We build feeding equipment for injection moulding shops. Several customers want a fenced robot cell that loads plastic inserts into their machines, and we have no such product yet.

1. It is an enclosed work cell with a four-axis SCARA arm. It takes loose round inserts, 32 mm across and 6 mm thick, and sets them out in straight rows of eight, 32 mm apart.
2. Each insert must be checked as held before it goes to the host machine. One row every 20 seconds.
3. Arm reach is 700 mm, vertical stroke 200 mm, and load 6 kg at most, gripper included.
4. The host's nose comes in from the rear at the cell's right end. It is 500 mm wide, and the inserts land on its top face, 1,100 mm above the floor.
5. With everything that sticks out, the cell stays within 2.8 m wide, 1.7 m deep and 2.2 m high, mains lead excepted. It weighs no more than 750 kg and stands on uneven workshop floors.
6. It runs on 230 V single phase, draws up to 1,400 W, and uses shop air at 6 bar. Protection is IP20.
7. Nobody may reach the moving arm. Work to ISO 13855 and ISO 13857. Visitors must still see the work from the front, and a setter must be able to teach the arm from inside at no more than 250 mm/s.
8. One operator refills the inserts from the rear without tools.
9. We expect to sell 40 a year. It is a premium product: reliable running matters more than the last saving, but avoid expensive tooling where you can.
10. Our fitters assemble and service it with ordinary hand tools.

**Design reasoning**

**What the brief asks of the arm**

1. **Load cases.** A row needs about 15 s: 6.8 s of planned swings and lifts, eight checks of 0.8 s, and the short shifts between them. The hardest swing is 72° of shoulder in 0.6 s, which takes 4 × 1.26 / 0.6² = 14 rad/s². The load alone has 6 × 0.7² = 2.9 kg m² about the shoulder. I estimate 3.6 more for the arm, so the swing asks at most about 91 N m.

2. **Eight at once.** A single suction pad would repeat those 6.8 s eight times, 54 s against the 20 allowed. The tool therefore carries eight 19 mm pads at 32 mm pitch on one vacuum channel.

**Where everything stands**

3. **Arm beside the bay.** The shoulder stands 1,530 from the left and 700 from the front. The pick-up row's middle is then 560 mm away and the set-down point about 590 mm. Links of 425 and 275 mm give the 700 reach. With the elbow folded to 145° the tool comes in to 255 mm, so the checking station at the bay's edge is also in range.

4. **Doors, not an open front.** A light curtain would leave the best view. With a braked stop of 0.5 s, ISO 13855 asks at least 1,600 × 0.5 = 800 mm between curtain and arm. The elbow comes 425 + 68 = 493 mm forward of the shoulder, and the arm's connector box, cables and rear wall take 500 behind it. The cell would be 800 + 493 + 500 = 1,793 mm deep, over the limit. Three frameless clear doors close the front instead.

5. **A bay that bolts on.** The guard runs on to the right as a separate frame. Its outer side stands on two feet; one plate in front and two straps behind hold its inner side to the cell. Between station and outer leg it leaves 567 mm for the 500 mm nose. The rear rail's underside is at 1,140 mm, 40 above the nose. In front, a low clear pane closes the bay down to 180 mm above the floor.

**A frame to carry a swinging arm**

6. **Welded 80 × 80 × 3 stainless tube.** If half of 580 kg comes down on the middle upright, the front low rail sees about 940 N m, 43 MPa of the 210 at which 304 yields, and sags 0.8 mm between its feet. A 60 mm tube would hold but sag 2 mm.

7. **A 10 mm deck on bearers.** A 15 mm plate would add 77 kg. Two cross tubes add 15 kg and support the deck under the feeder and beside the arm. Eighteen M8 screws hold the deck in bosses welded through the tubes. These sums are for dead weight; the frame's sway under the arm's swings has still to be worked out.

**Joints: what they need and what they get**

8. **Shoulder.** A 400 W motor and a strain wave reducer give 51 N m rated and 127 peak, against 91 needed briefly. At peak, each of the sixteen M4 output screws on a 77 mm circle shares 127 / 0.0385 / 16 = 206 N, carried by friction: at 0.1 that takes 2.1 kN of preload, and an M4 8.8 gives about 4. The castings have no bearings of their own, so the unit's crossed roller bearing takes the overhang. The load alone makes 6 × 9.81 × 0.7 = 41 N m; the arm's weight must be added and the total compared with the bearing's permitted moment.

9. **Elbow.** The load has 6 × 0.275² = 0.45 kg m² here. At 20 rad/s² that is 9 N m, plus the forearm's own share; the 200 W drive gives 25 rated and 73 peak.

10. **Lift and roll.** One hollow 20 mm shaft is both ball screw and spline. Load, shaft and collars weigh 6.7 kg, 66 N against 130 rated. Without power a brake locks the screw nut. The load then tries to screw the shaft down through the roll drive, which has no brake, with 66 × 0.02 / 2π = 0.2 N m; whether friction holds that is to be tested. A setter's hand may be underneath, so the roll motor needs a holding brake as well; that makes it longer, and its room under the cover has to be worked out. A full turn of a 6 kg, 254 mm bar in 0.9 s asks about 1 N m of the roll's 3.6.

11. **Cables over the elbow.** They run down its axis and into a hanging loop. About 340 mm shares the 145° turn, 430° per metre. Robot cables are commonly rated for 180 to 360, so at least 145 / 360 = 0.40 m must share it.

**From a heap to a straight row**

12. **Bowl, chute, nest.** A 356 mm vibrating bowl sends inserts down a 31° chute. A printed, covered bend lays them level, and a small vibrator closes the row against the nest's stop. A gate finger holds the queue back while the arm picks. Two light beams report a full queue and an insert that rides up.

13. **Checking each pad.** The common vacuum channel can't tell which pad is empty. The arm presses each insert on a plunger that moves 3 mm and shuts a 2.5 mm air jet; the back pressure reports it. Half a turn of the tool brings the other four pads within range.

**Keeping people out**

14. **Front doors.** They are 8 mm polycarbonate, (8/5)³ = 4 times as stiff as the 5 mm panes in the framed doors. The widest gap, at the hinges, is 14 mm. For such slots I keep the arm 120 mm behind the sheet by the controller's safely monitored zone.

15. **Locks.** Eight doors have spring-locked switches, released only 2 s after the drives lose torque. The feeder door at the rear has a coded sensor, and opening it stops the cell. A key switch and a three-position enabling switch allow teaching at a monitored 250 mm/s.

**How 40 a year are made**

- Frame tubes and guard profiles are sawn and drilled in jigs: no dies, and lengths change freely.
- Panels, brackets and cabinet are laser-cut and bent, so each shape must unfold flat.
- Arm base, inner arm and forearm are sand-cast A356 with at least 1.5° draft, milled only where other parts seat.
- The forearm cover is printed in nylon and painted. Moulded in ABS, it would need the one costly tool.
- The large pulleys, the motor flange and most gauge pieces are turned or milled. Pendant shells and chute bend are printed in nylon.
- Motors, reducers, screw spline, belts, locks, switchgear and the gate's slide are bought.

**Order of assembly and service**

1. Weld the frame, level it on four feet and bolt down the deck.
2. Fit controller shelf, air unit and checking station.
3. Lower the shoulder motor into the base, bolt on its reducer, put in the wave generator, then bolt on the inner arm.
4. Build the forearm on the bench, tension its belts by the slotted motor plates, then bolt it to the inner arm.
5. Fit the tested harness with its top plate. Its keyed plugs let it be changed without soldering.
6. Align feeder, chute and nest.
7. Erect the guard, push the bay up to it, and hang the rear and side doors.
8. Fit the cabinet, wire and pipe the cell, and close the panels.
9. Drop the front doors onto their hinges at 90° open. The head rail keeps a shut door from lifting off.

The service panel lifts out after a quarter turn of its lock. The encoders' backup cell is changed from outside.

**Check against the brief**

- Eight inserts in a row at 32 mm: met at nominal size. The row closes up insert to insert, so inserts 0.1 mm small put the last one 0.7 mm out. The host's seats need a lead-in for that.
- Every insert checked, one row in 20 s: about 15 s planned; to be tested, the feed rate too.
- Reach 700, stroke 200: met. Load 6 kg: met for the drives' torque on the sums above, open for the shoulder's bearing; motor heating to be tested.
- Host 500 wide, face at 1,100: met. The pads reach from 1,055 to 1,255 mm. The bay is open low down at the rear, so the host must close the space round its nose, and that has to be assessed with each host.
- Size: met, about 2,520 × 1,515 × 1,920 mm over handles, pendant cord and roof, against 2,800 × 1,700 × 2,200.
- Mass 750 kg: 580 estimated, and a fuller tally may come nearer 650; weigh the first cell. Uneven floor: met by screw feet; the four under the frame are rated 10 kN each.
- 230 V: met. 1,400 W: to be tested. By their ratings, controller 1,000, 24 V supply about 140, feeder 230 and nest 23 make 1,393 W, which leaves next to no margin. If the cell draws more, the arm's swings must be slowed; each row has about 5 s to spare.
- Air at 6 bar: met through the filter regulator. Its shut-off knob is about 210 mm behind the bay's low pane and is reached from under it.
- IP20: met on a level floor, missed under the cabinet on an uneven one. The rear panel's slots are 6 mm wide against 12.5 allowed. Bare 30 mm holes in both side plinths and gaps of up to 18 mm beside the cabinet would miss it. So only the right plinth has a hole, of 18 mm, in which the 8 mm air hose leaves 10. The front plinth runs up to 2 mm from the cabinet and leaves at most 9 over its flared floor; the left plinth's end turns in behind the cabinet. The 3 mm under the plinths allows the floor to fall away by another 9. The cabinet's floor is open in front and already stands 12 above the ground, which leaves only 0.5. A rubber strip under its front edge must close that gap.
- Nobody reaches the arm: met at the five framed doors, with zone and stopping time to be tested; missed at the front doors, whose lower corners can be pulled open while the lock holds and need a second lock, and at the feeder door. That has no lock, and its opening is about 600 mm from the tool at the nest, where a 0.5 s stop asks 800. It needs a lock too. Under the bay, a front open up to 840 mm above the floor would end only about 215 below the lowest pads. The low pane leaves 180 open, as on the side, and from there to the pads it is 875, more than an arm's 850. Where the floor falls away, though, the opening passes 180, and ISO 13857 then expects a whole body to get through. Strips under the bay's low rails must keep it to 180. The model that follows doesn't have the added locks, the stiffened front doors, the roll brake, the longer cable loop, the strips under the bay or the rubber strip under the cabinet, and it can't be released without them. The forearm could reach 700 + 425 × sin 42° + 275 = 1,259 mm back, past the guard's inner face at 1,160, so the zone and not the sheet contains the arm. The buffered stops take a slow overrun only.
- View from the front: met. The price is a flexible door: someone leaning on its free edge may bend it some 50 mm, and a hard tug on the knob can spring the lower corner while the lock holds. An upright bar along each free edge, with a lock close to each end, must keep the gap opened by leaning within 20 mm, the most for which 120 mm is enough; its section has to be worked out, and it hides a strip of the view. The zone must move in by as much as the sheet still bends.
- Teaching at 250 mm/s: provided; to be tested.
- Refilling from the rear without tools: met, with the cell stopped.
- 40 a year and cost: the processes suit the number; not costed. Reliable running isn't shown: the life of reducers, screw spline and belts at 180 rows an hour has to be worked out. A tool for the forearm cover would pay back slowly, so the cover is printed in nylon like the pendant shells; each one costs more, but there is no tool.
- Hand tools: met for assembly and service, with hex keys of 1.5 to 8 mm, spanners, screwdrivers and the service panel's triangle key. Pressed dowels, clinch nuts and crimped or soldered wire ends need more, and must reach the fitters ready made.

design.py (build123d, millimetres) builds the pieces and their assembly, and ends with product, the parts list, where each made piece names the folder of its shop programs. Part 1 of 7:

FILE: design.py
"""Enclosed feeding cell with a four-axis SCARA arm: 700 reach, 200 stroke, 6 kg at most."""
import math
from contextlib import contextmanager
from functools import cache
from typing import NamedTuple

from build123d import *


UP, DOWN, RIGHT, LEFT, BACK, FRONT = (0, 0, 1), (0, 0, -1), (1, 0, 0), (-1, 0, 0), (0, 1, 0), (0, -1, 0)
BOTH = (-1, 1)
CUT = Mode.SUBTRACT
STANDING = (Align.CENTER, Align.CENTER, Align.MIN)

# ---------------------------------------------------------------- sizes: fasteners and fits
PITCH = {3: 0.5, 4: 0.7, 5: 0.8, 6: 1.0, 8: 1.25, 10: 1.5, 12: 1.75, 16: 2.0, 32: 1.5}  # ISO 261 coarse; M32 is the conduit thread of EN 60423
TAP_DRILL = {3: 2.5, 4: 3.3, 5: 4.2, 6: 5.0, 8: 6.8, 10: 8.5, 12: 10.2, 16: 14.0, 32: 30.5}
CLEAR = {3: 3.4, 4: 4.5, 5: 5.5, 6: 6.6, 8: 9.0, 10: 11.0}  # ISO 273 medium
CAP_HEAD = {3: (5.5, 2.5), 4: (7, 3), 5: (8.5, 4), 6: (10, 5), 8: (13, 6), 10: (16, 8)}  # ISO 4762: head, key
BUTTON_HEAD = {3: (5.7, 2), 4: (7.6, 2.5), 5: (9.5, 3), 6: (10.5, 4), 8: (14, 5)}  # ISO 7380: head, key
NUTS = {5: (8, 4.7), 8: (13, 6.8), 12: (18, 10.8), 16: (24, 14.8)}  # ISO 4032: flats, height
CLINCH_HOLE = 5.4  # for an M4 clinch nut
FIT = 0.04  # comes off every spigot
LEAD_IN = 0.5
DRAFT = 1.5  # degrees, on sand castings

# ---------------------------------------------------------------- sizes: arm (heights are above its foot)
INNER_LINK, OUTER_LINK, STROKE = 425, 275, 200
SHOULDER_AT, BASE_HEADING = (1530, 700), -90
SHOULDER_ANGLE, ELBOW_ANGLE, LIFT_DOWN = 90, -137, 6
SHOULDER_RANGE, ELBOW_RANGE, ROLL_RANGE = 132, 145, 355
OVERTRAVEL = 3  # from each end of the working stroke to its buffer
LIFT_ENDS = (LIFT_DOWN - STROKE - OVERTRAVEL, LIFT_DOWN + OVERTRAVEL)


class Reducer(NamedTuple):
    """A hat-type strain wave unit with its crossed roller bearing."""
    case_d: float
    case_h: float
    case_pcd: float
    out_d: float
    height: float
    out_pcd: float
    screw: int
    flex_d: float
    case_seal: float
    out_seal: float


class Servo(NamedTuple):
    """An AC servo motor with a square flange."""
    side: float
    length: float
    flange: float
    pilot_d: float
    pcd: float
    screw: int
    shaft_d: float
    shaft_l: float
    encoder: float
    brake: float = 0


SHOULDER_GEAR = Reducer(110, 22, 102, 85, 34, 77, 4, 62, 86, 66)  # size 25
ELBOW_GEAR = Reducer(90, 18, 84, 70, 30, 62, 3, 50, 58, 53)  # size 20
GEAR_RATIO, CASE_SCREWS, OUT_SCREWS = 50, 12, 16
SHOULDER_MOTOR = Servo(60, 80, 7, 50, 70, 5, 14, 30, 28)  # 400 W
ELBOW_MOTOR = Servo(60, 58, 7, 50, 70, 5, 14, 30, 28)  # 200 W
LIFT_MOTOR = Servo(40, 62, 5, 30, 46, 4, 8, 25, 24, 32)  # 100 W with brake
ROLL_MOTOR = Servo(40, 62, 5, 30, 46, 4, 8, 25, 24)  # 100 W
MOTOR_SOCKET = 6  # stands out of the motor's side
SHAFT_FLAT = 0.5  # on the 8 mm motor shafts
SHAFT_SEAL, MOTOR_SEAL, MOTOR_PILOT_H = (24, 7), 53, 2.5  # DIN 3760 seal in each joint motor's pilot; bore of the O-ring round the shoulder's
MOTOR_WALL = 14  # between a joint motor's face and its reducer
KEY, PULLEY_KEY = 5, 3  # DIN 6885 keys of the joint motors and of the belt drives
GEARHEAD_L, GEARHEAD_PILOT, GEARHEAD_PCD, GEARHEAD_SHAFT, GEARHEAD_RATIO = 48, 26, 34, 10, 5

FOOT_SIDE, FOOT_H, FOOT_PITCH = 190, 12, 150
BASE_H, BASE_R_LOW, BASE_R_TOP, BASE_WALL = 190, 95, 68, 7
BASE_SEAT, BASE_CEILING, BASE_BORE, BASE_RECESS = 166, 150, 88, 120
BOX_BACK, BOX_W, BOX_H = -180, 124, 162  # the base's connector box
BOX_FACE, BOX_WINDOW, BOX_MID = BOX_BACK - 2, (84, 112), 84
PANEL_SIZE, PANEL_T, PANEL_PITCH = (110, 136), 3, (98, 112)
CONDUIT_X, CONDUIT_BORE, CONDUIT_SEAT, CONDUIT_PITCH = -130, 29, BOX_H + 2, 42
STOP_R, STOP_ANGLE, ELBOW_STOP_R, ELBOW_STOP_ANGLE = 83, 147, 78, 158  # buffered stops 2 degrees past the ranges
STOP_SEAT, STOP_PIN_D, STOP_PIN_IN, ELBOW_PIN_IN = BASE_H - 2, 10, 20, 13
SHOULDER_BUFFER, ELBOW_BUFFER = (22, 15), (20, 7)  # diameter and height of the sleeves on the stop pins
FLANGE_D, FLANGE_SPIGOT, FLANGE_RIM = 116, 4, 2
SHOULDER_FACE = BASE_SEAT - FLANGE_SPIGOT + MOTOR_WALL
SHOULDER_OUT = SHOULDER_FACE + SHOULDER_GEAR.height

ARM_LOW, ARM_PARTING, ARM_TOP, ARM_COLLAR, ARM_WAIST = 204, 238, 250, 255, -2200
ARM_UNDER = [(ARM_LOW, 67.4, 56), (205.5, 67.4, 60.5), (209, 67.5, 64), (216, 67.7, 65.8)]  # z, radius at shoulder, at elbow
ARM_OVER = [(ARM_PARTING, 68.3, 66.4), (245, 66.4, 66.2), (248.5, 63, 66.1), (ARM_TOP, 58.5, 66)]
ARM_POCKETS, ARM_POCKET, ARM_SKIN = (136, 216, 296), (74, 88), ARM_TOP - ARM_PARTING  # open below, between ribs
ARM_WEB, CAP_D, CAP_T, CAP_PCD, CAP_ROOM = 10, 106, 2, 97, 88

CHASSIS_LOW, CHASSIS_UNDER, CHASSIS_PARTING, CHASSIS_FLOOR, CHASSIS_RIM = 256, 258, 261, 266, 290
CHASSIS_R, NOSE_R, FOREARM_SIDE, RIM_WALL, NOSE_LOW = 63.5, 48.5, 1500, 7.5, 234
RIM_STOCK = 3  # is milled off all round, so that the cover fits every casting
ELBOW_FACE = 260
ELBOW_OUT, ELBOW_SEAT = ELBOW_FACE - ELBOW_GEAR.height, ELBOW_FACE + MOTOR_WALL
MOTOR_SPOT, NUT_RECESS, NUT_SEAT = 84, 76, 245
TOWER_IN, TOWER_OUT, TOWER_TOP, TOWER_PCD, TOWER_GAP = 35, 47.5, 328, 82, 68  # round the pulleys
NUT_PLATE_D, NUT_PLATE_T, TOWER_PIN, TOWER_PIN_IN = 92, 10, (4, 16), 8

SHAFT_D, SHAFT_BORE, SHAFT_LOW, SHAFT_TOP, SHAFT_LEAD = 20, 14, 172, 607, 20
NUT_D, NUT_RING_D, NUT_RING_H, NUT_FLANGE_D, NUT_FLANGE_T, NUT_PCD = 43.5, 56, 21, 72, 6, 64  # size 2020
SPLINE_NUT_L, SCREW_NUT_L, PULLEY_BORE, PULLEY_PCD = 62, 48, 24, 34
COLLAR_D, COLLAR_H, COLLARS_Z = 38, 12, (193, 589)
LIFT_BUFFER_T, TOOL_FLAT, TOOL_FLAT_Z = 4, 1, (5, 15)

BELT_PITCH, BELT_BACK, PITCH_LINE, GROOVE_R, GROOVE_DEPTH = 5, 1.7, 0.57, 1.65, 2.1  # HTD 5M
LIFT_TEETH, LIFT_BELT, LIFT_BELT_W, LIFT_BELT_Z = (22, 32), 375, 10, 310
ROLL_TEETH, ROLL_BELT, ROLL_BELT_W, ROLL_BELT_Z = (16, 40), 520, 12, 288
PULLEY_W, PULLEY_FLANGE, PULLEY_HUB = 13, 1.5, 6
PULLEY_L = PULLEY_W + PULLEY_FLANGE
MOTOR_PLATE, MOTOR_PLATE_T, POST_PITCH, PLATE_OVER_BELT = (56, 86), 4, (36, 72), 15

COVER_LOW, COVER_TOP, COVER_WALL = 232, 489, 3
COVER_ROWS = [  # z, radius at the elbow, middle of the nose, radius of the nose
    (COVER_LOW, 67.6, 275, 52.7), (328, 66.6, 275, 51.7), (360, 65.8, 268, 50.5), (400, 64, 244, 48),
    (435, 61.5, 206, 46), (462, 58.5, 166, 44), (481, 56, 128, 42)]
COVER_CROWN = [COVER_ROWS[-1], (486, 54, 116, 40), (COVER_TOP, 48, 102, 35)]
COVER_SCOOP, COVER_SCOOP_W = [(116, 494), (200, 459), (270, 397)], 42  # the channel down its slope
COVER_HEM = [(-110, 278), (20, 275), (200, 262), (226, COVER_LOW), (370, COVER_LOW)]  # x, z of the lower edge
COVER_BOSS_D, COVER_BOSS_BORE, COVER_BOSS_LOW, COVER_BOSS_TOP = 47, 42, 360, 447
COVER_SCREWS_AT = [(35, 282), (190, 280), (276, 242)]  # x, z on both sides; one more sits in the nose
COVER_HOLE_D = 4  # leaves the printed cover half a millimetre each way on its M3 screws
TOP_PLATE_T, TOP_PLATE_Z = 4, COVER_TOP
TOP_PLATE_OUTLINE, TOP_OPENING = (47, 54, 40), (36, 54, 35)  # rear radius, length, front radius
PILLAR_D, PILLARS_AT = 12, [(48, 28 * s) for s in BOTH]
TOP_SCREWS_AT, THREADED_INSERT = [(-20, 37 * s) for s in BOTH], (5, 6)
TOP_AIR_AT, TOP_SOCKET_AT, TOP_BUTTON_AT = [(57, 8 * s) for s in BOTH], (76, -10.5), (76, 10.5)  # all outside the swivel's sweep
HARNESS_D, HARNESS_DROP, P_CLIP_T, P_CLIP_SCREW_Y = 13, 90, 2, 13
P_CLIP_BACK = -HARNESS_D / 2 - P_CLIP_T
BRACKET_X, BRACKET_T, BRACKET_SCREWS_AT = -33, 2, [(-24, 17 * s) for s in BOTH]  # the bracket's x is the top plate's -y
SWIVEL_THREAD, TUBE_Z, TUBE_D, TUBE_L, ELBOW_BEND = 32, 556, 32, 200, 45

CLAMP_SIZE = (68, 40, 20)
TOOL_PLATE, MANIFOLD, TOOL_GAP = (254, 80, 10), (252, 70, 10), 34
TOOL_POST_D, TOOL_POST_PITCH = 12, (192, 52)
PADS, PAD_PITCH, PAD_D, PAD_H = 8, 32, 19, 9
CHANNEL, LID, GASKET_T, LID_PORT = (236, 7, 3), (248, 30, 3), 1, 76
ENCODER_BOARD, ENCODER_BOARD_PITCH, BOARD_T = (64, 46), (56, 36), 1.6

# ---------------------------------------------------------------- sizes: frame, cabinet and guard
CELL_W, FRAME_W, DEPTH, HEIGHT = 2440, 1625, 1200, 1900
DECK, DECK_T = 1140, 10
TUBE, TUBE_WALL, TUBE_R = 80, 3, 6
FRAME_LOW, FRAME_TOP, FRAME_MID_X = 110, DECK - DECK_T, 735
ARM_HOLE_D = 80
BEARERS_X = (270, 1400)
DECK_BOSS_D, DECK_SCREWS_Y = 16, (560, 700, 840)  # threaded bosses through the top tubes and bearers
LACING_D, LACING_Z, LACING_X, RISER_AT = 8, 440, (65, 710), (1480, 1135)  # bars that the cables are tied to
FOOT_PLATE_T, FOOT_INSET = 15, 140
SKIN_T, SKIN_EDGE, SKIN_GAP = 1.5, 20, 2
PLINTH_LOW, PLINTH_TOP, PLINTH_KNEE, PLINTH_FLARE, PLINTH_SCREW_Z = 3, 145, 108, 20, 127
PLINTH_SCREWS_X, SIDE_SCREWS_Y = (65, 370, 675, 950, 1255, 1560), (150, 600, 1050)
PANEL_PIN, PANEL_CATCH_X, PANEL_STRIKE = (8, 22), 1050, (30, 20, 2)
LOCK_Z, PULL_Z, PULL_PITCH, PULL, PULL_CUTOUT = 998, 898, 578, (124, 64), (96, 40)
SHELF_X, SHELF_W, CONTROLLER, CONTROLLER_AT, VALVE_AT = 1150, 500, (390, 300, 135), (1150, 620), (1300, 200)

CABINET_W, CABINET_D, CABINET_LOW, CABINET_RETURN, CABINET_CAP_H = 750, 200, 14, 14, 47
CABINET_SHOE = (40, 50)  # along the left wall, and its height
DOOR_X, DOOR_Z, DOOR_GAP, DOOR_PIVOT = (18, 732), (17, 1070), 3, 10.5
LATCH_X, LATCH_Z, LATCH = 73, 585, (30, 122)
VENT_AT, VENT, VENT_CUTOUT, CORD_GLAND_AT = (-97, 892), 150, 124, (-100, 405)  # y, z on the right wall
ISOLATOR_AT, BACK_HOLES_AT, BACK_HOLE_D = (-50, 960), [(130, 440), (620, 440)], 50
ISOLATOR_PITCH = (36, 36)  # the four screws of a cam switch's front mounting
BACKPLATE, BACKPLATE_Z, BACKPLATE_GAP, DIN_L, DUCT, DUCT_OFFSET = (660, 500), 780, 12, 580, (560, 50, 60), 170

PROFILE, SLOT, SLOT_LIP, SLOT_FLOOR, CORE_D = 40, 8.2, 4.3, 12.2, 6.8  # 40 x 40, slot 8
HALF = PROFILE / 2
SCREEN_POST_X, ROOF_BAR_X = 565, 810
BAY_RAIL_Z, SIDE_MID_Z, SIDE_LOW_Z, LEG_LOW = 860, 840, 200, 70
JOINING_SCREWS_Z, JOINING_T = (1210, 1415, 1620, 1825, 1880), 4
PANE_T, PANE_GRIP, GASKET_DEPTH = 5, 10, SLOT_FLOOR
GUARD_GAP, HINGE_OFF, HINGE_INSET, HANDLE_L = 3, 9, 130, 425
ROOF_T, ROOF_PAN_L, ROOF_PAN_H, ROOF_SEAM_X = 2, 794, 18, 1620
FRONT_SWITCHES = [(945, 1), (1301, -1), (1746, 1)]  # x of each head, and the side on which its body lies
FRONT_HINGES_Z, FRONT_HINGE, HINGE_NOSE, HINGE_BORE = (1300, 1690), (32, 52, 12), 2, 6
FRONT_CATCH_INSET, FRONT_CATCH_D, FRONT_CATCH_L, FRONT_CATCH_Z, CATCH_MAGNET = 66, 18, 22, 16, (8, 6)
FRONT_DOOR_T, FRONT_DOOR_EDGE = 8, 8  # the front's frameless clear doors begin so far from their hinge pins
LIFT_OFF_LEAF, LIFT_OFF_PITCH, KNUCKLE, HINGE_PIN = (28, 40, 10), 22, (10, 14), (HINGE_BORE - 0.1, 25)
DOOR_SLEEVE, DOOR_SLEEVE_FLANGE, DOOR_HOLE_D = (8, 5.3), (15, 2), 9  # outside and bore; the holes let the sheet grow with heat
STRIKE_FLATS, STRIKE_T, STRIKE_STUD, DOOR_KNOB_INSET, DOOR_KNOB_Z = 17, 2, 16, 40, 1720  # the knob is near the lock, which takes a tug on it
KEY_POST_D, KEY_LEAD = 12, 2  # each key sits so far toward the hinges, so that its arc clears the lock's slot
SCREEN_MARGIN, DOOR_BAR, STIFFENER_X = 32, (50, 12, 600), 403  # the rear screen frames the feeder door
DOOR_SENSOR_W, DOOR_SENSOR_OFF, DOOR_TARGET_H = 24, -12, 50  # on the stiffener's left half
SWITCH_BODY, SWITCH_HEAD, SWITCH_Z, SIDE_LOCK_INSET = (90, 43), (28, 30), (10, 38), 175

STATION_Y, STATION_LOW, STATION_REACH, STATION_TOP, STATION_T = 620, 915, 208, 1100, 10
GAUGE_X, GAUGE_W, GAUGE_H, GAUGE_ENDS, GAUGE_BEVELS = -20, 34, 55, (-55, 33), (18, 8)  # its plunger is so far from the post; its stand
BARREL_D, BARREL_L, ANVIL = 24, 35, (16, 6)
BARREL_SEAT, BARREL_ROOM, PLUNGER_D, PLUNGER_COLLAR, PLUNGER_TIP_D = 10, (12, 22), 8, (11, 3), 6
GAUGE_STROKE, GAUGE_SPRING, GAUGE_INLET_X, GAUGE_WAY_Z, JET_D = 3, (10, 0.8, 26), -46, 30, 2.5  # the spring's outside, wire and free length
AIR_UNIT_AT = (300, 265)  # y, z on the right side

PENDANT_X, PENDANT_TILT, PENDANT_T, PENDANT_SEAM, PENDANT_WALL = 250, 39, 80, 24, 3
PENDANT_OUTLINE = [(-148, -80), (142, -80), (158, 20), (150, 95), (98, 95), (80, 78), (-70, 78), (-88, 95), (-142, 95)]
SCREEN_AT, SCREEN_BEZEL, SCREEN_CUTOUT, SCREEN_VIEW = (-22, -12), (190, 112), (174, 100), (154, 86)
STOP_AT, KEY_AT, BUTTONS_AT = (-112, 68), (122, 68), [(108, y) for y in (-48, -10, 28)]
SCREEN_RECESS = (214, 120, 1)
KEYWAY = (1.9, 9.9)  # IEC 60947-5-1, at a 16 mm hole: width, and reach from the middle
ENABLE_AT, REAR_STOP_AT = (-90, -5), (1420, 990)  # on the pendant's back, under the strapped hand's fingers; x, z on the rear panel

# ---------------------------------------------------------------- sizes: feeder and track
FEEDER_AT = (270, 800)  # the whole feeder is behind the red screens
BUFFER_H, FEEDER_BASE_D, FEEDER_BASE_T, SPRING_R, SPRING_TILT = 25, 420, 25, 110, 12  # the base has over three times the bowl's inertia
LEAF, LEAF_PITCH, SPRING_BLOCK, CROSS_ARM_T, STRIKER_T, AIR_GAP = (30, 110, 3), 82, (30, 30, 40), 12, 12, 1.3
LEAF_CLAMP_T = 12
MAGNET_LIFT, MAGNET_FOOT_T = 20, 8  # it stands between nuts on two locked studs, which set the air gap
BOWL_D, BOWL_H, BOWL_T, BOWL_FLOOR_T, BOWL_SCREW_PCD = 356, 100, 2, 4, 236
TRACK_W, TRACK_PITCH, TRACK_TURNS, TRACK_OUTLET = 36, 40, 2, 112
TRACK_SINK, FLOOR_NOTCH = 0.3, 22  # the track starts so far under the floor's face, and rises through a notch of so many degrees
WIPER, WIPER_ANGLE, WIPER_Z = (65, 12), 35, 83.5
PART_D, PART_T = PAD_PITCH, 6  # the insert that is fed
LANE, LANE_MOUTH = PART_D + 1, PART_D + 4  # each way narrows to the lane, and the next begins wider
FENCE_H, FENCE_START, FENCE_FLARE = 8, 30, (50, 25)  # the inner fence's lead-in has that length and angle
CHUTE_SLOPE, CHUTE_L, CHUTE_W, CHUTE_H = 31, 440, 38, 16
SHOE_R, SHOE_ROOM, SHOE_WALL, STEP_DOWN = 110, PART_T + 2.5, 3, 0.5
NEST_X, NEST, NEST_GROOVE, NEST_GROOVE_W, NEST_GAP = 820, (290, 60, 15), 4, PART_D + 0.6, 1.5
VIBRATOR, HANGER_T, HANGER_PITCH = (150, 60, 80), 5, (240, 90)
TRUNK_X, TRUNK_Y, TRUNK, TRUNK_L, TRUNK_T = 591, 250, 90, 580, 3  # the track's bed, with the slide that closes its top
KNOB_Y, GUIDE_DROP = 130, 17  # the slide's clamp knob, from the bed's front; its guide screw is so far below
SLIDE_TRAVEL, SLIDE_BLOCK, SLIDE_PLAY = 20, 50, 0.5
SENSOR_PLATE, SENSOR_PLATE_OFF, SENSOR_PLATE_Y, REFLECTOR_PLATE_Y, SENSOR_PITCH = (106, 116), -9, 596, 690, 40
SIDE_PLATE_Y, SIDE_PLATE_X, SIDE_PLATE_Z, SIDE_PLATE_T = 480, (-51, 79, 95), (12, 80), 2  # its tip, the top of its slope and its bent edge
LIFTER_AT, LIFTER_LOW, LIFTER_TOP, LIFTER_STROKE = (716, 575), 64, 373, 40
LIFTER_SECTION, CHEEK_T, CHEEK_H, LIFTER_STOP, LIFTER_STOP_X = (32, 40), 6, 154, (12, 112, 3), -6
SWITCH_BRACKET = [(-26, 163), (-26, 223), (-33, 223), (-59, 171), (-59, 163)]  # x, z of its web, from the lifter's foot


# ---------------------------------------------------------------- features that many pieces share
class Drilling(NamedTuple):
    """Like holes: their mouths, the way in, the drill, its full depth and the thread, if any."""
    mouths: list
    along: tuple
    d: float
    depth: float
    blind: bool = False
    tap: int = 0
    thread: float = 0
    sink: float = 0


def tapped(mouths, along, size, thread, blind=True):
    return Drilling(mouths, along, TAP_DRILL[size], thread + 3 * PITCH[size] * blind, blind, size, thread)


def clearance(mouths, along, size, depth, sunk=False):
    return Drilling(mouths, along, CLEAR[size], depth, sink=2.24 * size * sunk)  # ISO 10642 head


def radial(r, angle, z=0, x=0):
    return (x + r * math.cos(math.radians(angle)), r * math.sin(math.radians(angle)), z)


def bolt_circle(pcd, count, z=0, x=0):
    return [radial(pcd / 2, (k + 0.5) * 360 / count, z, x) for k in range(count)]


def corners(pitch, z=0, x=0, y=0):
    return [(x + i * pitch[0] / 2, y + j * pitch[1] / 2, z) for i in BOTH for j in BOTH]


def level(points, z):
    return [(p[0], p[1], z) for p in points]


def facing(at, z, x=None):
    """The place whose Z axis points along z."""
    return Plane(tuple(at), x_dir=x, z_dir=z).location


def block(x0, x1, y0, y1, z0, z1, mode=Mode.ADD):
    with Locations(((x0 + x1) / 2, (y0 + y1) / 2, (z0 + z1) / 2)):
        Box(abs(x1 - x0), abs(y1 - y0), abs(z1 - z0), mode=mode)


def disc(d, z0, z1, at=((0, 0),), mode=Mode.ADD):
    with Locations(*level(at, min(z0, z1))):
        Cylinder(d / 2, abs(z1 - z0), align=STANDING, mode=mode)


def peg(d, length, at, along, mode=Mode.ADD):
    with Locations(facing(at, along)):
        Cylinder(d / 2, length, align=STANDING, mode=mode)


def boss(d, z0, z1, at=((0, 0),), mode=Mode.ADD):
    """A cast boss or pocket, d across at z0 and drafted toward z1."""
    with Locations(*[facing(p, UP if z1 > z0 else DOWN) for p in level(at, z0)]):
        Cone(d / 2, d / 2 - abs(z1 - z0) * math.tan(math.radians(DRAFT)), abs(z1 - z0), align=STANDING, mode=mode)


def pad(size, r, z0, z1, at=((0, 0),), taper=0, plane=Plane.XY, mode=Mode.ADD):
    with BuildSketch(plane.offset(z0)) as outline:
        with Locations(*level(at, 0)):
            RectangleRounded(size[0], size[1], r)
    extrude(outline.sketch, z1 - z0, taper=taper, mode=mode)


def prism(points, z0, z1, r=0, plane=Plane.XY, mode=Mode.ADD):
    with BuildSketch(plane.offset(z0)) as outline:
        Polygon(*points, align=None)
        if r:
            fillet(outline.vertices(), r)
    extrude(outline.sketch, z1 - z0, dir=plane.z_dir, mode=mode)


def hexagon(flats, z0, z1, mode=Mode.ADD):
    prism([radial(flats / math.sqrt(3), 60 * k)[:2] for k in range(6)], z0, z1, mode=mode)


def turned(profile, x=0, mode=Mode.ADD):
    """Revolves (diameter, z) points about the upright axis at x."""
    with BuildSketch(Plane.XZ) as section:
        Polygon(*[(x + d / 2, z) for d, z in profile], align=None)
    revolve(section.sketch, Axis((x, 0, 0), UP), mode=mode)


def seat(d, mouth, floor, x=0):
    """A bore with a lead-in at its mouth."""
    lead = math.copysign(LEAD_IN, floor - mouth)
    turned([(0, mouth), (d + 2 * LEAD_IN, mouth), (d, mouth + lead), (d, floor), (0, floor)], x, CUT)


def drill(*drillings):
    for h in drillings:
        mouth = [(h.tap, 0), (h.tap, h.thread)] if h.tap else [(h.sink, 0), (h.d, (h.sink - h.d) / 2)] if h.sink else [(h.d, 0)]
        below = [] if h.thread == h.depth else [(h.d, h.thread)] * bool(h.tap) + [(h.d, h.depth)]
        with BuildPart() as tool:
            turned([(0, 0), *mouth, *below, (0, h.depth + 0.3 * h.d * h.blind)])
        with Locations(*[facing(p, h.along) for p in h.mouths]):
            add(tool.part, mode=CUT)


def folded(path, t, z0, z1, plane=Plane.XY):
    """Bent sheet: its section lies to the left of the path, with an inside radius of one thickness."""
    points = [Vector(p) for p in path]
    ways = [(b - a).normalized() for a, b in zip(points, points[1:])]
    lefts = [Vector(-w.Y, w.X) for w in ways]
    far = [p + (a + b) * (t / (1 + a.dot(b))) for p, a, b in zip(points, lefts[:1] + lefts, lefts + lefts[-1:])]
    with BuildSketch(plane.offset(z0)) as section:
        Polygon(*points, *far[::-1], align=None)
        for k in range(1, len(points) - 1):
            inner, outer = (far[k], points[k]) if ways[k - 1].cross(ways[k]).Z > 0 else (points[k], far[k])
            fillet(section.vertices().sort_by_distance(inner)[0], t)
            fillet(section.vertices().sort_by_distance(outer)[0], 2 * t)
    extrude(section.sketch, z1 - z0, dir=plane.z_dir)


def tray(length, width, height, t):
    """A sheet on z = 0 with all four edges turned up."""
    for span, run, plane in ((length, width, Plane.XZ), (width, length, Plane.YZ)):
        half = run / 2 - 2 * t - 0.5
        folded([(-span / 2, height), (-span / 2, 0), (span / 2, 0), (span / 2, height)], t, -half, half, plane)


def link_outline(z, r0, length, r1, side):
    """A link from above: round ends, joined by tangent arcs of radius side (negative for a waist)."""
    x = ((side - r0) ** 2 - (side - r1) ** 2 + length ** 2) / (2 * length)
    y = math.copysign(math.sqrt((side - r0) ** 2 - x ** 2), side)
    a = (-x * r0 / (side - r0), y * r0 / (side - r0))
    b = (length + (length - x) * r1 / (side - r1), y * r1 / (side - r1))
    with BuildSketch(Plane.XY.offset(z)) as outline:
        with BuildLine():
            ThreePointArc(a, (-r0, 0), (a[0], -a[1]))
            RadiusArc((a[0], -a[1]), (b[0], -b[1]), -side)
            ThreePointArc((b[0], -b[1]), (length + r1, 0), b)
            RadiusArc(b, a, -side)
        make_face()
    return outline.sketch


# ---------------------------------------------------------------- standard parts
def shank(size, length):
    tip = min(0.12 * size, 0.6)
    return [(0, -length), (size - 2 * tip, -length), (size, tip - length)]


def make_cap_screw(size, length):
    head, key = CAP_HEAD[size]
    with BuildPart() as p:
        turned([*shank(size, length), (size, 0), (head, 0), (head, 0.9 * size), (0.9 * head, size), (0, size)])
        hexagon(key, 0.45 * size, size, CUT)
    return p.part


def make_button_screw(size, length):
    head, key = BUTTON_HEAD[size]
    with BuildPart() as p:
        turned([*shank(size, length), (size, 0), (head, 0), (head, 0.08 * size), (0.9 * head, 0.22 * size), (0.45 * head, 0.55 * size), (0, 0.55 * size)])
        hexagon(key, 0.2 * size, size, CUT)
    return p.part


def make_sunk_screw(size, length):
    with BuildPart() as p:
        turned([*shank(size, length), (size, -0.62 * size), (2.24 * size, 0), (0, 0)])
        hexagon(BUTTON_HEAD[size][1], -0.44 * size, 0, CUT)
    return p.part


def make_set_screw(size, length):
    with BuildPart() as p:
        turned([*shank(size, length), (size, 0), (0, 0)])
        hexagon(size / 2, -size / 2, 0, CUT)
    return p.part


def make_nut(size):
    with BuildPart() as p:
        hexagon(NUTS[size][0], 0, NUTS[size][1])
        disc(size, 0, size, mode=CUT)
    return p.part


def make_dowel(d, length):
    with BuildPart() as p:
        disc(d, 0, length)
        chamfer(p.edges().filter_by(GeomType.CIRCLE), 0.6)
    return p.part


def make_o_ring(bore):
    with BuildPart() as p:
        Torus(bore / 2 + 0.75, 0.75)
    return p.part


def make_standoff():
    with BuildPart() as p:
        disc(4.2, 0, 8)
        disc(3, 0, 8, mode=CUT)
    return p.part


def make_locknut(thread):
    with BuildPart() as p:
        hexagon(thread + 4, 0, 3)
        disc(thread, 0, 3, mode=CUT)
    return p.part


# ---------------------------------------------------------------- arm: bought drives
def motor_screws(m, z):
    return bolt_circle(m.pcd, 4, z)


def motor_body(m, z0, z1):
    """The square housing, fluted at its corners for the flange screws."""
    pad((m.side, m.side), m.side / 10, z0, z1)
    pad((m.side / 3, m.side / 3), m.screw, z0, z1, corners((m.pcd * 0.707 + m.side / 3 - 2 * m.screw,) * 2), mode=CUT)


def motor_sockets(m):
    """Mouths of the power, brake and encoder sockets; all face along +x."""
    x = m.side / 2 + MOTOR_SOCKET
    return {"power": (x, 0, 12 - m.length), "brake": (x, 0, -m.length - m.brake / 2), "encoder": (x, 0, -m.length - m.brake - m.encoder / 2)}


def socket_block(mouth):
    block(mouth[0] - MOTOR_SOCKET - 3, mouth[0], -8, 8, mouth[2] - 7, mouth[2] + 7)


def make_stator(m):
    with BuildPart() as p:
        motor_body(m, -m.length, -m.flange)
        pad((m.side, m.side), m.side / 10, -m.flange, 0)
        disc(m.pilot_d - FIT, 0, MOTOR_PILOT_H)
        if m.shaft_d > 10:
            disc(SHAFT_SEAL[0], MOTOR_PILOT_H - SHAFT_SEAL[1], MOTOR_PILOT_H, mode=CUT)
        socket_block(motor_sockets(m)["power"])
        disc(m.side / 2 + 1, 10 - m.length, -12, mode=CUT)
        disc(m.shaft_d + FIT, -m.length, 3, mode=CUT)
        drill(clearance(motor_screws(m, 0), DOWN, m.screw, m.flange))
    return p.part


def make_shaft_seal(m):
    """Its lip faces the reducer's grease."""
    (d, width), top = SHAFT_SEAL, MOTOR_PILOT_H
    with BuildPart() as p:
        turned([(m.shaft_d + 1, top - width), (d, top - width), (d, top), (d - 3, top), (d - 3, top - 5), (m.shaft_d + 3, top - 5), (m.shaft_d + 3, top - 1),
                (m.shaft_d, top - 1), (m.shaft_d, top - 2.5)])
    return p.part


def make_rotor(m):
    with BuildPart() as p:
        disc(m.shaft_d, -m.length - m.brake - m.encoder / 2, m.shaft_l)
        chamfer(p.edges().filter_by(GeomType.CIRCLE), LEAD_IN)
        disc(m.side / 2, 10.1 - m.length, -12.1)
        if m.shaft_d > 10:
            block(0, m.shaft_d / 2 + 2, -KEY / 2, KEY / 2, m.shaft_l - 14, m.shaft_l - 1)
            disc(5, m.shaft_l - 12, m.shaft_l, mode=CUT)
        elif m.brake:  # the key carries the load; a set screw in the closed flat keeps the pulley on
            block(-m.shaft_d / 2 - 1.2, 0, -PULLEY_KEY / 2, PULLEY_KEY / 2, m.shaft_l - 15, m.shaft_l - 1)
            block(m.shaft_d / 2 - SHAFT_FLAT, m.shaft_d, -5, 5, 5.5, 10.5, CUT)
        else:
            block(m.shaft_d / 2 - SHAFT_FLAT, m.shaft_d, -5, 5, 4, m.shaft_l, CUT)
    return p.part


def make_encoder(m):
    top = -m.length - m.brake
    with BuildPart() as p:
        disc(m.side - 2, top - m.encoder, top)
        fillet(p.edges().sort_by(Axis.Z)[0], 3)
        socket_block(motor_sockets(m)["encoder"])
        disc(m.shaft_d + 1, top - m.encoder / 2 - 1, top, mode=CUT)
    return p.part


def make_lift_brake():
    m = LIFT_MOTOR
    with BuildPart() as p:
        motor_body(m, -m.length - m.brake, -m.length)
        socket_block(motor_sockets(m)["brake"])
        disc(m.shaft_d + 0.2, -m.length - m.brake, -m.length, mode=CUT)
    return p.part


GEARHEAD_TAPS = tapped(bolt_circle(GEARHEAD_PCD, 4), DOWN, 4, 8)


def make_roll_gear_case():
    with BuildPart() as p:
        disc(42, 16 - GEARHEAD_L, 0)
        pad((42, 42), 4, -GEARHEAD_L, 16 - GEARHEAD_L)
        disc(GEARHEAD_PILOT - FIT, 0, 2)
        disc(ROLL_MOTOR.pilot_d, -GEARHEAD_L, -13, mode=CUT)
        disc(GEARHEAD_SHAFT + FIT, -13, 2, mode=CUT)
        drill(GEARHEAD_TAPS)
    return p.part


def make_roll_planet_carrier():
    with BuildPart() as p:
        disc(GEARHEAD_SHAFT, -14, 26)
        chamfer(p.edges().sort_by(Axis.Z)[-1], LEAD_IN)
        disc(29, ROLL_MOTOR.shaft_l - GEARHEAD_L + 0.1, -13.1)
        disc(10.6, -32, -22, bolt_circle(19, 3))
        block(-GEARHEAD_SHAFT / 2 - 1.2, 0, -PULLEY_KEY / 2, PULLEY_KEY / 2, 6, 24)
    return p.part


SEAL_GROOVE, SEAL_DEPTH = (-0.5, 3.5), 1.2  # for a 1.5 mm cord: its diameters, from the O-ring's bore


def seal_groove(bore, face, way):
    inner, outer = (bore + d for d in SEAL_GROOVE)
    turned([(inner, face), (outer, face), (outer, face + SEAL_DEPTH * way), (inner, face + SEAL_DEPTH * way)], mode=CUT)


def roller_track(g, size, mode):
    z = g.case_h / 2 + 2
    turned([(g.out_d - 2 * size, z), (g.out_d, z - size), (g.out_d + 2 * size, z), (g.out_d, z + size)], mode=mode)


def output_taps(g):
    return tapped(bolt_circle(g.out_pcd, OUT_SCREWS, g.height), DOWN, g.screw, 2 * g.screw + 2)


def make_flexspline(g):
    """The hat with the bearing's outer ring: the reducer's fixed side."""
    with BuildPart() as p:
        turned([(g.flex_d - 1.2, 0), (g.case_d - 1, 0), (g.case_d - FIT, LEAD_IN), (g.case_d - FIT, g.case_h), (g.out_d + 0.6, g.case_h),
                (g.out_d + 0.6, 3), (g.flex_d, 3), (g.flex_d, g.height - 1), (g.flex_d - 1.2, g.height - 1)])
        roller_track(g, 3.5, CUT)
        seal_groove(g.case_seal, 0, 1)
        drill(clearance(bolt_circle(g.case_pcd, CASE_SCREWS), UP, g.screw, g.case_h))
    return p.part


def make_crossed_rollers(g):
    with BuildPart() as p:
        roller_track(g, 3.5, Mode.ADD)
    return p.part


def make_circular_spline(g):
    """The toothed ring with the bearing's inner ring: the reducer's output."""
    with BuildPart() as p:
        turned([(g.flex_d + 4, 4), (g.out_d - FIT, 4), (g.out_d - FIT, g.height - LEAD_IN), (g.out_d - 1, g.height), (g.flex_d + 0.2, g.height),
                (g.flex_d + 0.2, g.height - 11), (g.flex_d + 4, g.height - 11)])
        roller_track(g, 3.53, CUT)
        seal_groove(g.out_seal, g.height, -1)
        drill(output_taps(g))
    return p.part


WAVE_FLOOR = SHOULDER_MOTOR.shaft_l - MOTOR_WALL  # the motor shaft ends here


def make_wave_generator(g):
    with BuildPart() as p:
        disc(26, 3, g.height - 2)
        disc(g.flex_d - 1.3, g.height - 11, g.height - 2)
        seat(SHOULDER_MOTOR.shaft_d, 3, WAVE_FLOOR)
        block(0, 9.3, -KEY / 2, KEY / 2, 3, WAVE_FLOOR, CUT)
        disc(CLEAR[5], 3, g.height, mode=CUT)
        disc(12, WAVE_FLOOR + 4, g.height, mode=CUT)
    return p.part


def spline_tracks(d, z0, z1, mode):
    disc(d, z0, z1, [(0, s * (SHAFT_D / 2 + 0.6)) for s in BOTH], mode)


def make_quill():
    """The hollow ball screw and spline shaft; z = 0 is its tool end."""
    length = SHAFT_TOP - SHAFT_LOW
    with BuildPart() as turn:
        with BuildLine() as path:
            Helix(SHAFT_LEAD, SHAFT_LEAD, SHAFT_D / 2)
        with BuildSketch(Plane.XZ):
            Polygon((SHAFT_D / 2 - 0.9, 0), (SHAFT_D / 2 + 0.5, -2.4), (SHAFT_D / 2 + 0.5, 2.4), align=None)
        sweep(path=path.line, is_frenet=True)
    with BuildPart() as p:
        turned([(SHAFT_BORE, 0), (SHAFT_D - 1, 0), (SHAFT_D, LEAD_IN), (SHAFT_D, length - LEAD_IN), (SHAFT_D - 1, length), (SHAFT_BORE, length)])
        for z in range(42, length - 40, SHAFT_LEAD):
            with Locations(Pos(0, 0, z) * Rot(0, 0, 90)):
                add(turn.part, mode=CUT)
        spline_tracks(3.6, 0, length, CUT)
        block(-SHAFT_D, TOOL_FLAT - SHAFT_D / 2, -8, 8, *TOOL_FLAT_Z, CUT)  # clocks the tool and keeps it on
    return p.part


def make_nut_bearing():
    """The flanged outer ring of either nut, with its angular contact races; z = 0 is the flange's seat."""
    with BuildPart() as p:
        disc(NUT_FLANGE_D, -NUT_FLANGE_T, 0)
        disc(NUT_RING_D - FIT, 0, NUT_RING_H - NUT_FLANGE_T)
        chamfer(p.edges().sort_by(Axis.Z)[-1], LEAD_IN)
        disc(NUT_D + 1, -NUT_FLANGE_T, NUT_RING_H, mode=CUT)
        disc(NUT_D + 6 + FIT, -3.03, 12.03, mode=CUT)
        drill(clearance(bolt_circle(NUT_PCD, 6), DOWN, 4, NUT_FLANGE_T))
    return p.part


SCREW_NUT_SEAT = TOWER_TOP + NUT_PLATE_T
SPLINE_NUT_FACE = ROLL_BELT_Z - PULLEY_W / 2 - PULLEY_FLANGE - NUT_SEAT  # pulley faces, from each flange's seat
SCREW_NUT_FACE = SCREW_NUT_SEAT - LIFT_BELT_Z - PULLEY_W / 2


def pulley_taps(face):
    return tapped(bolt_circle(PULLEY_PCD, 4, face), DOWN, 4, 9)


def rotary_nut(face, length):
    disc(NUT_D, face - length, face)
    disc(NUT_D + 6, -3, 12)
    disc(PULLEY_BORE - FIT, face, face + 2)
    disc(SHAFT_D + 0.06, face - length, face + 2, mode=CUT)
    drill(pulley_taps(face))


def make_spline_nut():
    with BuildPart() as p:
        rotary_nut(SPLINE_NUT_FACE, SPLINE_NUT_L)
        spline_tracks(3.54, SPLINE_NUT_FACE - SPLINE_NUT_L + 4, SPLINE_NUT_FACE - 4, Mode.ADD)
    return p.part


def make_screw_nut():
    with BuildPart() as p:
        rotary_nut(SCREW_NUT_FACE, SCREW_NUT_L)
    return p.part


SLEEVE_Z, SLEEVE_FLANGE_T = SCREW_NUT_SEAT + NUT_FLANGE_T, 4
SLEEVE_H = COLLARS_Z[1] - LIFT_BUFFER_T + LIFT_ENDS[0] - SLEEVE_Z
SLEEVE_OUTSIDE = [(36, SLEEVE_H), (36, 32), (52, 25), (52, SLEEVE_FLANGE_T), (NUT_FLANGE_D, SLEEVE_FLANGE_T), (NUT_FLANGE_D, 0)]
SLEEVE_INSIDE = [(47, 0), (46, LEAD_IN), (46, 22), (SHAFT_D + 2, 22), (SHAFT_D + 2, SLEEVE_H)]
SLEEVE_HOLES = clearance(bolt_circle(NUT_PCD, 6), UP, 4, SLEEVE_FLANGE_T)


def make_stop_sleeve():
    """Stands still over the turning screw nut; the upper collar's buffer lands on it past the bottom of the stroke"""
    with BuildPart() as p:
        turned(SLEEVE_OUTSIDE + SLEEVE_INSIDE)
        drill(SLEEVE_HOLES)
    return p.part


def make_buffer(d, height, shaft):
    """A polyurethane ring that grips its pin or shaft"""
    with BuildPart() as p:
        disc(d, 0, height)
        disc(0.975 * shaft, 0, height, mode=CUT)
    return p.part


COLLAR_TAP = tapped([(14, -0.75, COLLAR_H / 2)], FRONT, 4, 14, False)


def make_stop_collar():
    with BuildPart() as p:
        disc(COLLAR_D, 0, COLLAR_H)
        disc(SHAFT_D, 0, COLLAR_H, mode=CUT)
        chamfer(p.edges().filter_by(GeomType.CIRCLE), LEAD_IN)
        block(0, COLLAR_D, -0.75, 0.75, 0, COLLAR_H, CUT)
        peg(CLEAR[4], 5, (14, 0, COLLAR_H / 2), BACK, CUT)
        peg(7.4, 15, (14, 4, COLLAR_H / 2), BACK, CUT)
        drill(COLLAR_TAP)
    return p.part


# ---------------------------------------------------------------- arm: belts and pulleys
def tip_d(teeth):
    return teeth * BELT_PITCH / math.pi - 2 * PITCH_LINE


def centre_distance(teeth, length):
    free, step = length - BELT_PITCH * sum(teeth) / 2, tip_d(teeth[1]) - tip_d(teeth[0])
    return (free + math.sqrt(free ** 2 - 2 * step ** 2)) / 4


LIFT_X, ROLL_X = OUTER_LINK - centre_distance(LIFT_TEETH, LIFT_BELT), OUTER_LINK - centre_distance(ROLL_TEETH, ROLL_BELT)
LIFT_POSTS = corners(POST_PITCH, LIFT_BELT_Z + PLATE_OVER_BELT, LIFT_X)
ROLL_POSTS = corners(POST_PITCH, ROLL_BELT_Z + PLATE_OVER_BELT, ROLL_X)
POST_RIB, POST_RIB_FROM = (13, 4), 44  # ties each row of posts to the barrel and feeds it as the casting freezes


def belt_grooves(teeth, z0, z1):
    with BuildSketch(Plane.XY.offset(z0)) as grooves:
        with PolarLocations(tip_d(teeth) / 2 - GROOVE_DEPTH + GROOVE_R + 2, teeth):
            SlotCenterToCenter(4, 2 * GROOVE_R)
    extrude(grooves.sketch, z1 - z0, mode=CUT)


def nut_pulley(teeth, heads_at, along):
    """Flanged below; its mate on the motor is flanged above."""
    d = tip_d(teeth)
    with BuildPart() as p:
        turned([(PULLEY_BORE + 1, 0), (d + 4, 0), (d + 4, PULLEY_FLANGE), (d, PULLEY_FLANGE), (d, PULLEY_L), (PULLEY_BORE + 1, PULLEY_L),
                (PULLEY_BORE, PULLEY_L - LEAD_IN), (PULLEY_BORE, LEAD_IN)])
        belt_grooves(teeth, PULLEY_FLANGE, PULLEY_L)
        drill(*pulley_holes(heads_at, along))
    return p.part


def pulley_holes(z, along):
    return clearance(bolt_circle(PULLEY_PCD, 4, z), along, 4, PULLEY_L), Drilling(bolt_circle(PULLEY_PCD, 4, z), along, 7.5, 4.5)


def make_lift_nut_pulley():
    return nut_pulley(LIFT_TEETH[1], 0, UP)


def make_roll_nut_pulley():
    return nut_pulley(ROLL_TEETH[1], PULLEY_L, DOWN)


HUB_SCREW_Z = PULLEY_W / 2 + PULLEY_FLANGE + PULLEY_HUB / 2
HUB_TAP = tapped([(10, 0, HUB_SCREW_Z)], LEFT, 3, 7, False)

def make_motor_pulley(teeth, bore):
    top = PULLEY_W / 2 + PULLEY_FLANGE
    with BuildPart() as p:
        disc(tip_d(teeth), -PULLEY_W / 2, PULLEY_W / 2)
        belt_grooves(teeth, -PULLEY_W / 2, PULLEY_W / 2)
        disc(tip_d(teeth) + 4, PULLEY_W / 2, top)
        disc(20, top, top + PULLEY_HUB)
        seat(bore, top + PULLEY_HUB, -PULLEY_W)
        block(-bore / 2 - 1.4, 0, -PULLEY_KEY / 2, PULLEY_KEY / 2, -PULLEY_W, top + PULLEY_HUB, CUT)
        drill(HUB_TAP)
    return p.part


def make_belt(teeth, length, width):
    span = centre_distance(teeth, length)
    wrap = 90 + math.degrees(math.asin((tip_d(teeth[1]) - tip_d(teeth[0])) / 2 / span))
    with BuildPart() as p:
        with BuildSketch():
            for grow, mode in ((BELT_BACK, Mode.ADD), (0, CUT)):
                r0, r1 = (tip_d(n) / 2 + grow for n in teeth)
                with BuildLine():
                    small = ThreePointArc(radial(r0, wrap), (-r0, 0), radial(r0, -wrap))
                    large = ThreePointArc(radial(r1, -wrap, x=span), (span + r1, 0), radial(r1, wrap, x=span))
                    Line(small @ 1, large @ 0)
                    Line(large @ 1, small @ 0)
                make_face(mode=mode)
        extrude(amount=width / 2, both=True)
    return p.part


# ---------------------------------------------------------------- arm: base
PANEL_PLANE = Plane((BOX_FACE, 0, BOX_MID), x_dir=FRONT, z_dir=LEFT)
STOP_PINS = [radial(STOP_R, s * STOP_ANGLE, STOP_SEAT) for s in BOTH]
FOOT_PINS, PIN_SLOT = [(-55, s * 85, 0) for s in BOTH], (10, 6)  # the second dowel lies in a slot, so their pitch needn't be exact
BASE_HOLES = {
    "foot": clearance(corners((FOOT_PITCH, FOOT_PITCH)), UP, 8, FOOT_H),
    "pin": Drilling(FOOT_PINS[:1], UP, 6, FOOT_H),  # 6 H7
    "reducer": tapped(bolt_circle(SHOULDER_GEAR.case_pcd, CASE_SCREWS, BASE_SEAT), DOWN, 4, 10),
    "conduit": tapped(corners((CONDUIT_PITCH, CONDUIT_PITCH), CONDUIT_SEAT, CONDUIT_X), DOWN, 4, 8),
    "stops": Drilling(STOP_PINS, DOWN, STOP_PIN_D, STOP_PIN_IN + 2, True),
    "panel": tapped([tuple(PANEL_PLANE.from_local_coords(p)) for p in corners(PANEL_PITCH)], RIGHT, 4, 8.5)}


BOX_AT, BASE_SLOPE = [(BOX_BACK / 2, 0)], (BASE_R_LOW - BASE_R_TOP) / BASE_H


def base_skin():
    with BuildPart() as p:
        turned([(0, 8), (2 * (BASE_R_LOW - 8 * BASE_SLOPE), 8), (2 * BASE_R_TOP, BASE_H), (0, BASE_H)])
        pad((-BOX_BACK, BOX_W), 12, 0, BOX_H, BOX_AT, DRAFT)
        pad((FOOT_SIDE, FOOT_SIDE), 18, 0, FOOT_H, taper=DRAFT)
        pad((30, PANEL_SIZE[0] + 10), 6, 0, BOX_H - 6, [(BOX_FACE + 9.5, 0)], DRAFT)
        pad((60, 60), 8, BOX_H, CONDUIT_SEAT, [(CONDUIT_X, 0)], DRAFT)
        boss(30, 0, STOP_SEAT, STOP_PINS)
        boss(18, BOX_H, STOP_SEAT, [radial(STOP_R - 11, s * STOP_ANGLE) for s in BOTH])
    return p.part


def base_room():
    r = BASE_R_LOW - BASE_WALL
    with BuildPart() as p:
        turned([(0, 0), (2 * r, 0), (2 * (r - BASE_CEILING * BASE_SLOPE), BASE_CEILING), (0, BASE_CEILING)])
        pad((-BOX_BACK - 2 * BASE_WALL, BOX_W - 2 * BASE_WALL), 20, 0, BASE_CEILING, BOX_AT, DRAFT)
        fillet(p.edges().group_by(Axis.Z)[-1], 3)
        boss(30, 0, BOX_H, STOP_PINS, CUT)
    return p.part


def pin_slot(z):
    with BuildSketch(Plane.XY.offset(z)) as slot:
        with Locations(FOOT_PINS[1]):
            SlotOverall(*PIN_SLOT, rotation=90)
    return slot.sketch


def make_arm_base():
    with BuildPart() as p:
        add(base_skin())
        add(base_room(), mode=CUT)
        disc(BASE_RECESS, BASE_SEAT, BASE_H, mode=CUT)
        seat(BASE_BORE, BASE_SEAT, BASE_CEILING)
        disc(CONDUIT_BORE + 3, BASE_CEILING, CONDUIT_SEAT, [(CONDUIT_X, 0)], CUT)
        block(BOX_FACE - 10, BOX_FACE, -BOX_W, BOX_W, 0, BOX_H, CUT)
        pad(BOX_WINDOW, 9, -24, 0, plane=PANEL_PLANE, mode=CUT)
        extrude(pin_slot(0), FOOT_H, mode=CUT)
        drill(*BASE_HOLES.values())
    return p.part


FLANGE_HOLES = (clearance(bolt_circle(SHOULDER_GEAR.case_pcd, CASE_SCREWS, FLANGE_SPIGOT), UP, 4, MOTOR_WALL - FLANGE_SPIGOT),
                tapped(motor_screws(SHOULDER_MOTOR, 0), UP, 5, 8.5))  # blind: they lie inside the grease seal
FLANGE_OUTSIDE = [(BASE_BORE - 1, 0), (BASE_BORE - FIT, LEAD_IN), (BASE_BORE - FIT, FLANGE_SPIGOT), (FLANGE_D, FLANGE_SPIGOT), (FLANGE_D, MOTOR_WALL + FLANGE_RIM)]
FLANGE_INSIDE = [(SHOULDER_GEAR.case_d + 1, MOTOR_WALL + FLANGE_RIM), (SHOULDER_GEAR.case_d, MOTOR_WALL + FLANGE_RIM - LEAD_IN), (SHOULDER_GEAR.case_d, MOTOR_WALL),
                 (SHOULDER_MOTOR.pilot_d, MOTOR_WALL), (SHOULDER_MOTOR.pilot_d, LEAD_IN), (SHOULDER_MOTOR.pilot_d + 1, 0)]


def make_motor_flange():
    with BuildPart() as p:
        turned(FLANGE_OUTSIDE + FLANGE_INSIDE)
        seal_groove(MOTOR_SEAL, 0, 1)
        drill(*FLANGE_HOLES)
    return p.part


POWER_SOCKET_AT, POWER_CUTOUT, POWER_PITCH = (0, 32), (52, 35), (70, 32)  # size 6 B housing
M12_SOCKETS_AT, PANEL_AIR_AT = [(-29, -8), (-7, -8)], [(13, -8), (31, -8)]
CELL_HOLDER_AT, CELL_HOLDER_L, BACKUP_CELL = (25, -34), 56, (14.5, 50.5)  # IEC size AA
SHELF_DROP, SHELF_ASIDE, BOARD_REACH = 52, 15, 40
SHELF_SCREWS_AT = [(s * 13 - SHELF_ASIDE, -36) for s in BOTH]
SHELF_NUTS = Drilling([(2, -x - SHELF_ASIDE, y + SHELF_DROP) for x, y in SHELF_SCREWS_AT], LEFT, CLINCH_HOLE, 2)


def make_connector_panel():
    with BuildPart() as p:
        pad(PANEL_SIZE, 5, 0, PANEL_T)
        pad(POWER_CUTOUT, 2, 0, PANEL_T, [POWER_SOCKET_AT], mode=CUT)
        disc(12.2, 0, PANEL_T, M12_SOCKETS_AT, CUT)
        disc(10.2, 0, PANEL_T, PANEL_AIR_AT, CUT)
        disc(22.3, 0, PANEL_T, [CELL_HOLDER_AT], CUT)
        disc(CLEAR[4], 0, PANEL_T, corners(PANEL_PITCH) + SHELF_SCREWS_AT, CUT)
        drill(POWER_TAPS)
    return p.part


POWER_TAPS = tapped(corners(POWER_PITCH, PANEL_T, *POWER_SOCKET_AT), DOWN, 3, PANEL_T, False)


def make_board_shelf():
    with BuildPart() as p:
        folded([(0, 26), (0, 0), (BOARD_REACH + 35, 0)], 2, -24, 24, Plane.XZ)
        drill(SHELF_NUTS, SHELF_STANDOFFS)
    return p.part


SHELF_STANDOFFS = Drilling(corners(ENCODER_BOARD_PITCH, 0, BOARD_REACH), UP, 4.2, 2)


def make_encoder_board():
    with BuildPart() as p:
        Box(*ENCODER_BOARD, BOARD_T, align=STANDING)
        disc(3.2, 0, BOARD_T, corners(ENCODER_BOARD_PITCH), CUT)
    return p.part


CELL_FLOOR = 3 - CELL_HOLDER_L
CELL_TIP = CELL_FLOOR + BACKUP_CELL[1]


def make_cell_holder():
    """Its cap unscrews from outside, so the cell is changed with the encoders powered"""
    with BuildPart() as p:
        turned([(0, -CELL_HOLDER_L), (19, -CELL_HOLDER_L), (19, -12), (22, -12), (22, 0), (27, 0), (27, 3), (16, 3), (16, CELL_TIP), (15, CELL_TIP), (15, CELL_FLOOR), (0, CELL_FLOOR)])
    return p.part


def make_cell_cap():
    with BuildPart() as p:
        turned([(0, CELL_TIP), (16, CELL_TIP), (16, 3), (22, 3), (22, 10), (0, 10)])
        block(-11, 11, -1, 1, 8, 10, CUT)
    return p.part


def make_backup_cell():
    with BuildPart() as p:
        disc(BACKUP_CELL[0], 0, BACKUP_CELL[1] - 1)
        disc(5, 0, BACKUP_CELL[1])
    return p.part


def make_motor_socket():
    with BuildPart() as p:
        pad((80, 43), 4, 0, 4)
        pad((60, 43), 4, 4, 26)
        pad((POWER_CUTOUT[0] - 2, POWER_CUTOUT[1] - 2), 2, -8, 0)
        disc(CLEAR[3], 0, 4, corners(POWER_PITCH), CUT)
    return p.part


def make_signal_socket():
    with BuildPart() as p:
        disc(12, -10, 12)
        hexagon(16, 0, 4)
    return p.part


def make_air_bulkhead():
    with BuildPart() as p:
        disc(10, -12, 13)
        hexagon(13, 0, 5)
        disc(2.5, -12, 13, mode=CUT)
    return p.part


def make_brake_button():
    with BuildPart() as p:
        turned([(0, -16), (12, -16), (12, 0), (16, 0), (16, 5), (10, 5), (10, 9), (0, 9)])
    return p.part
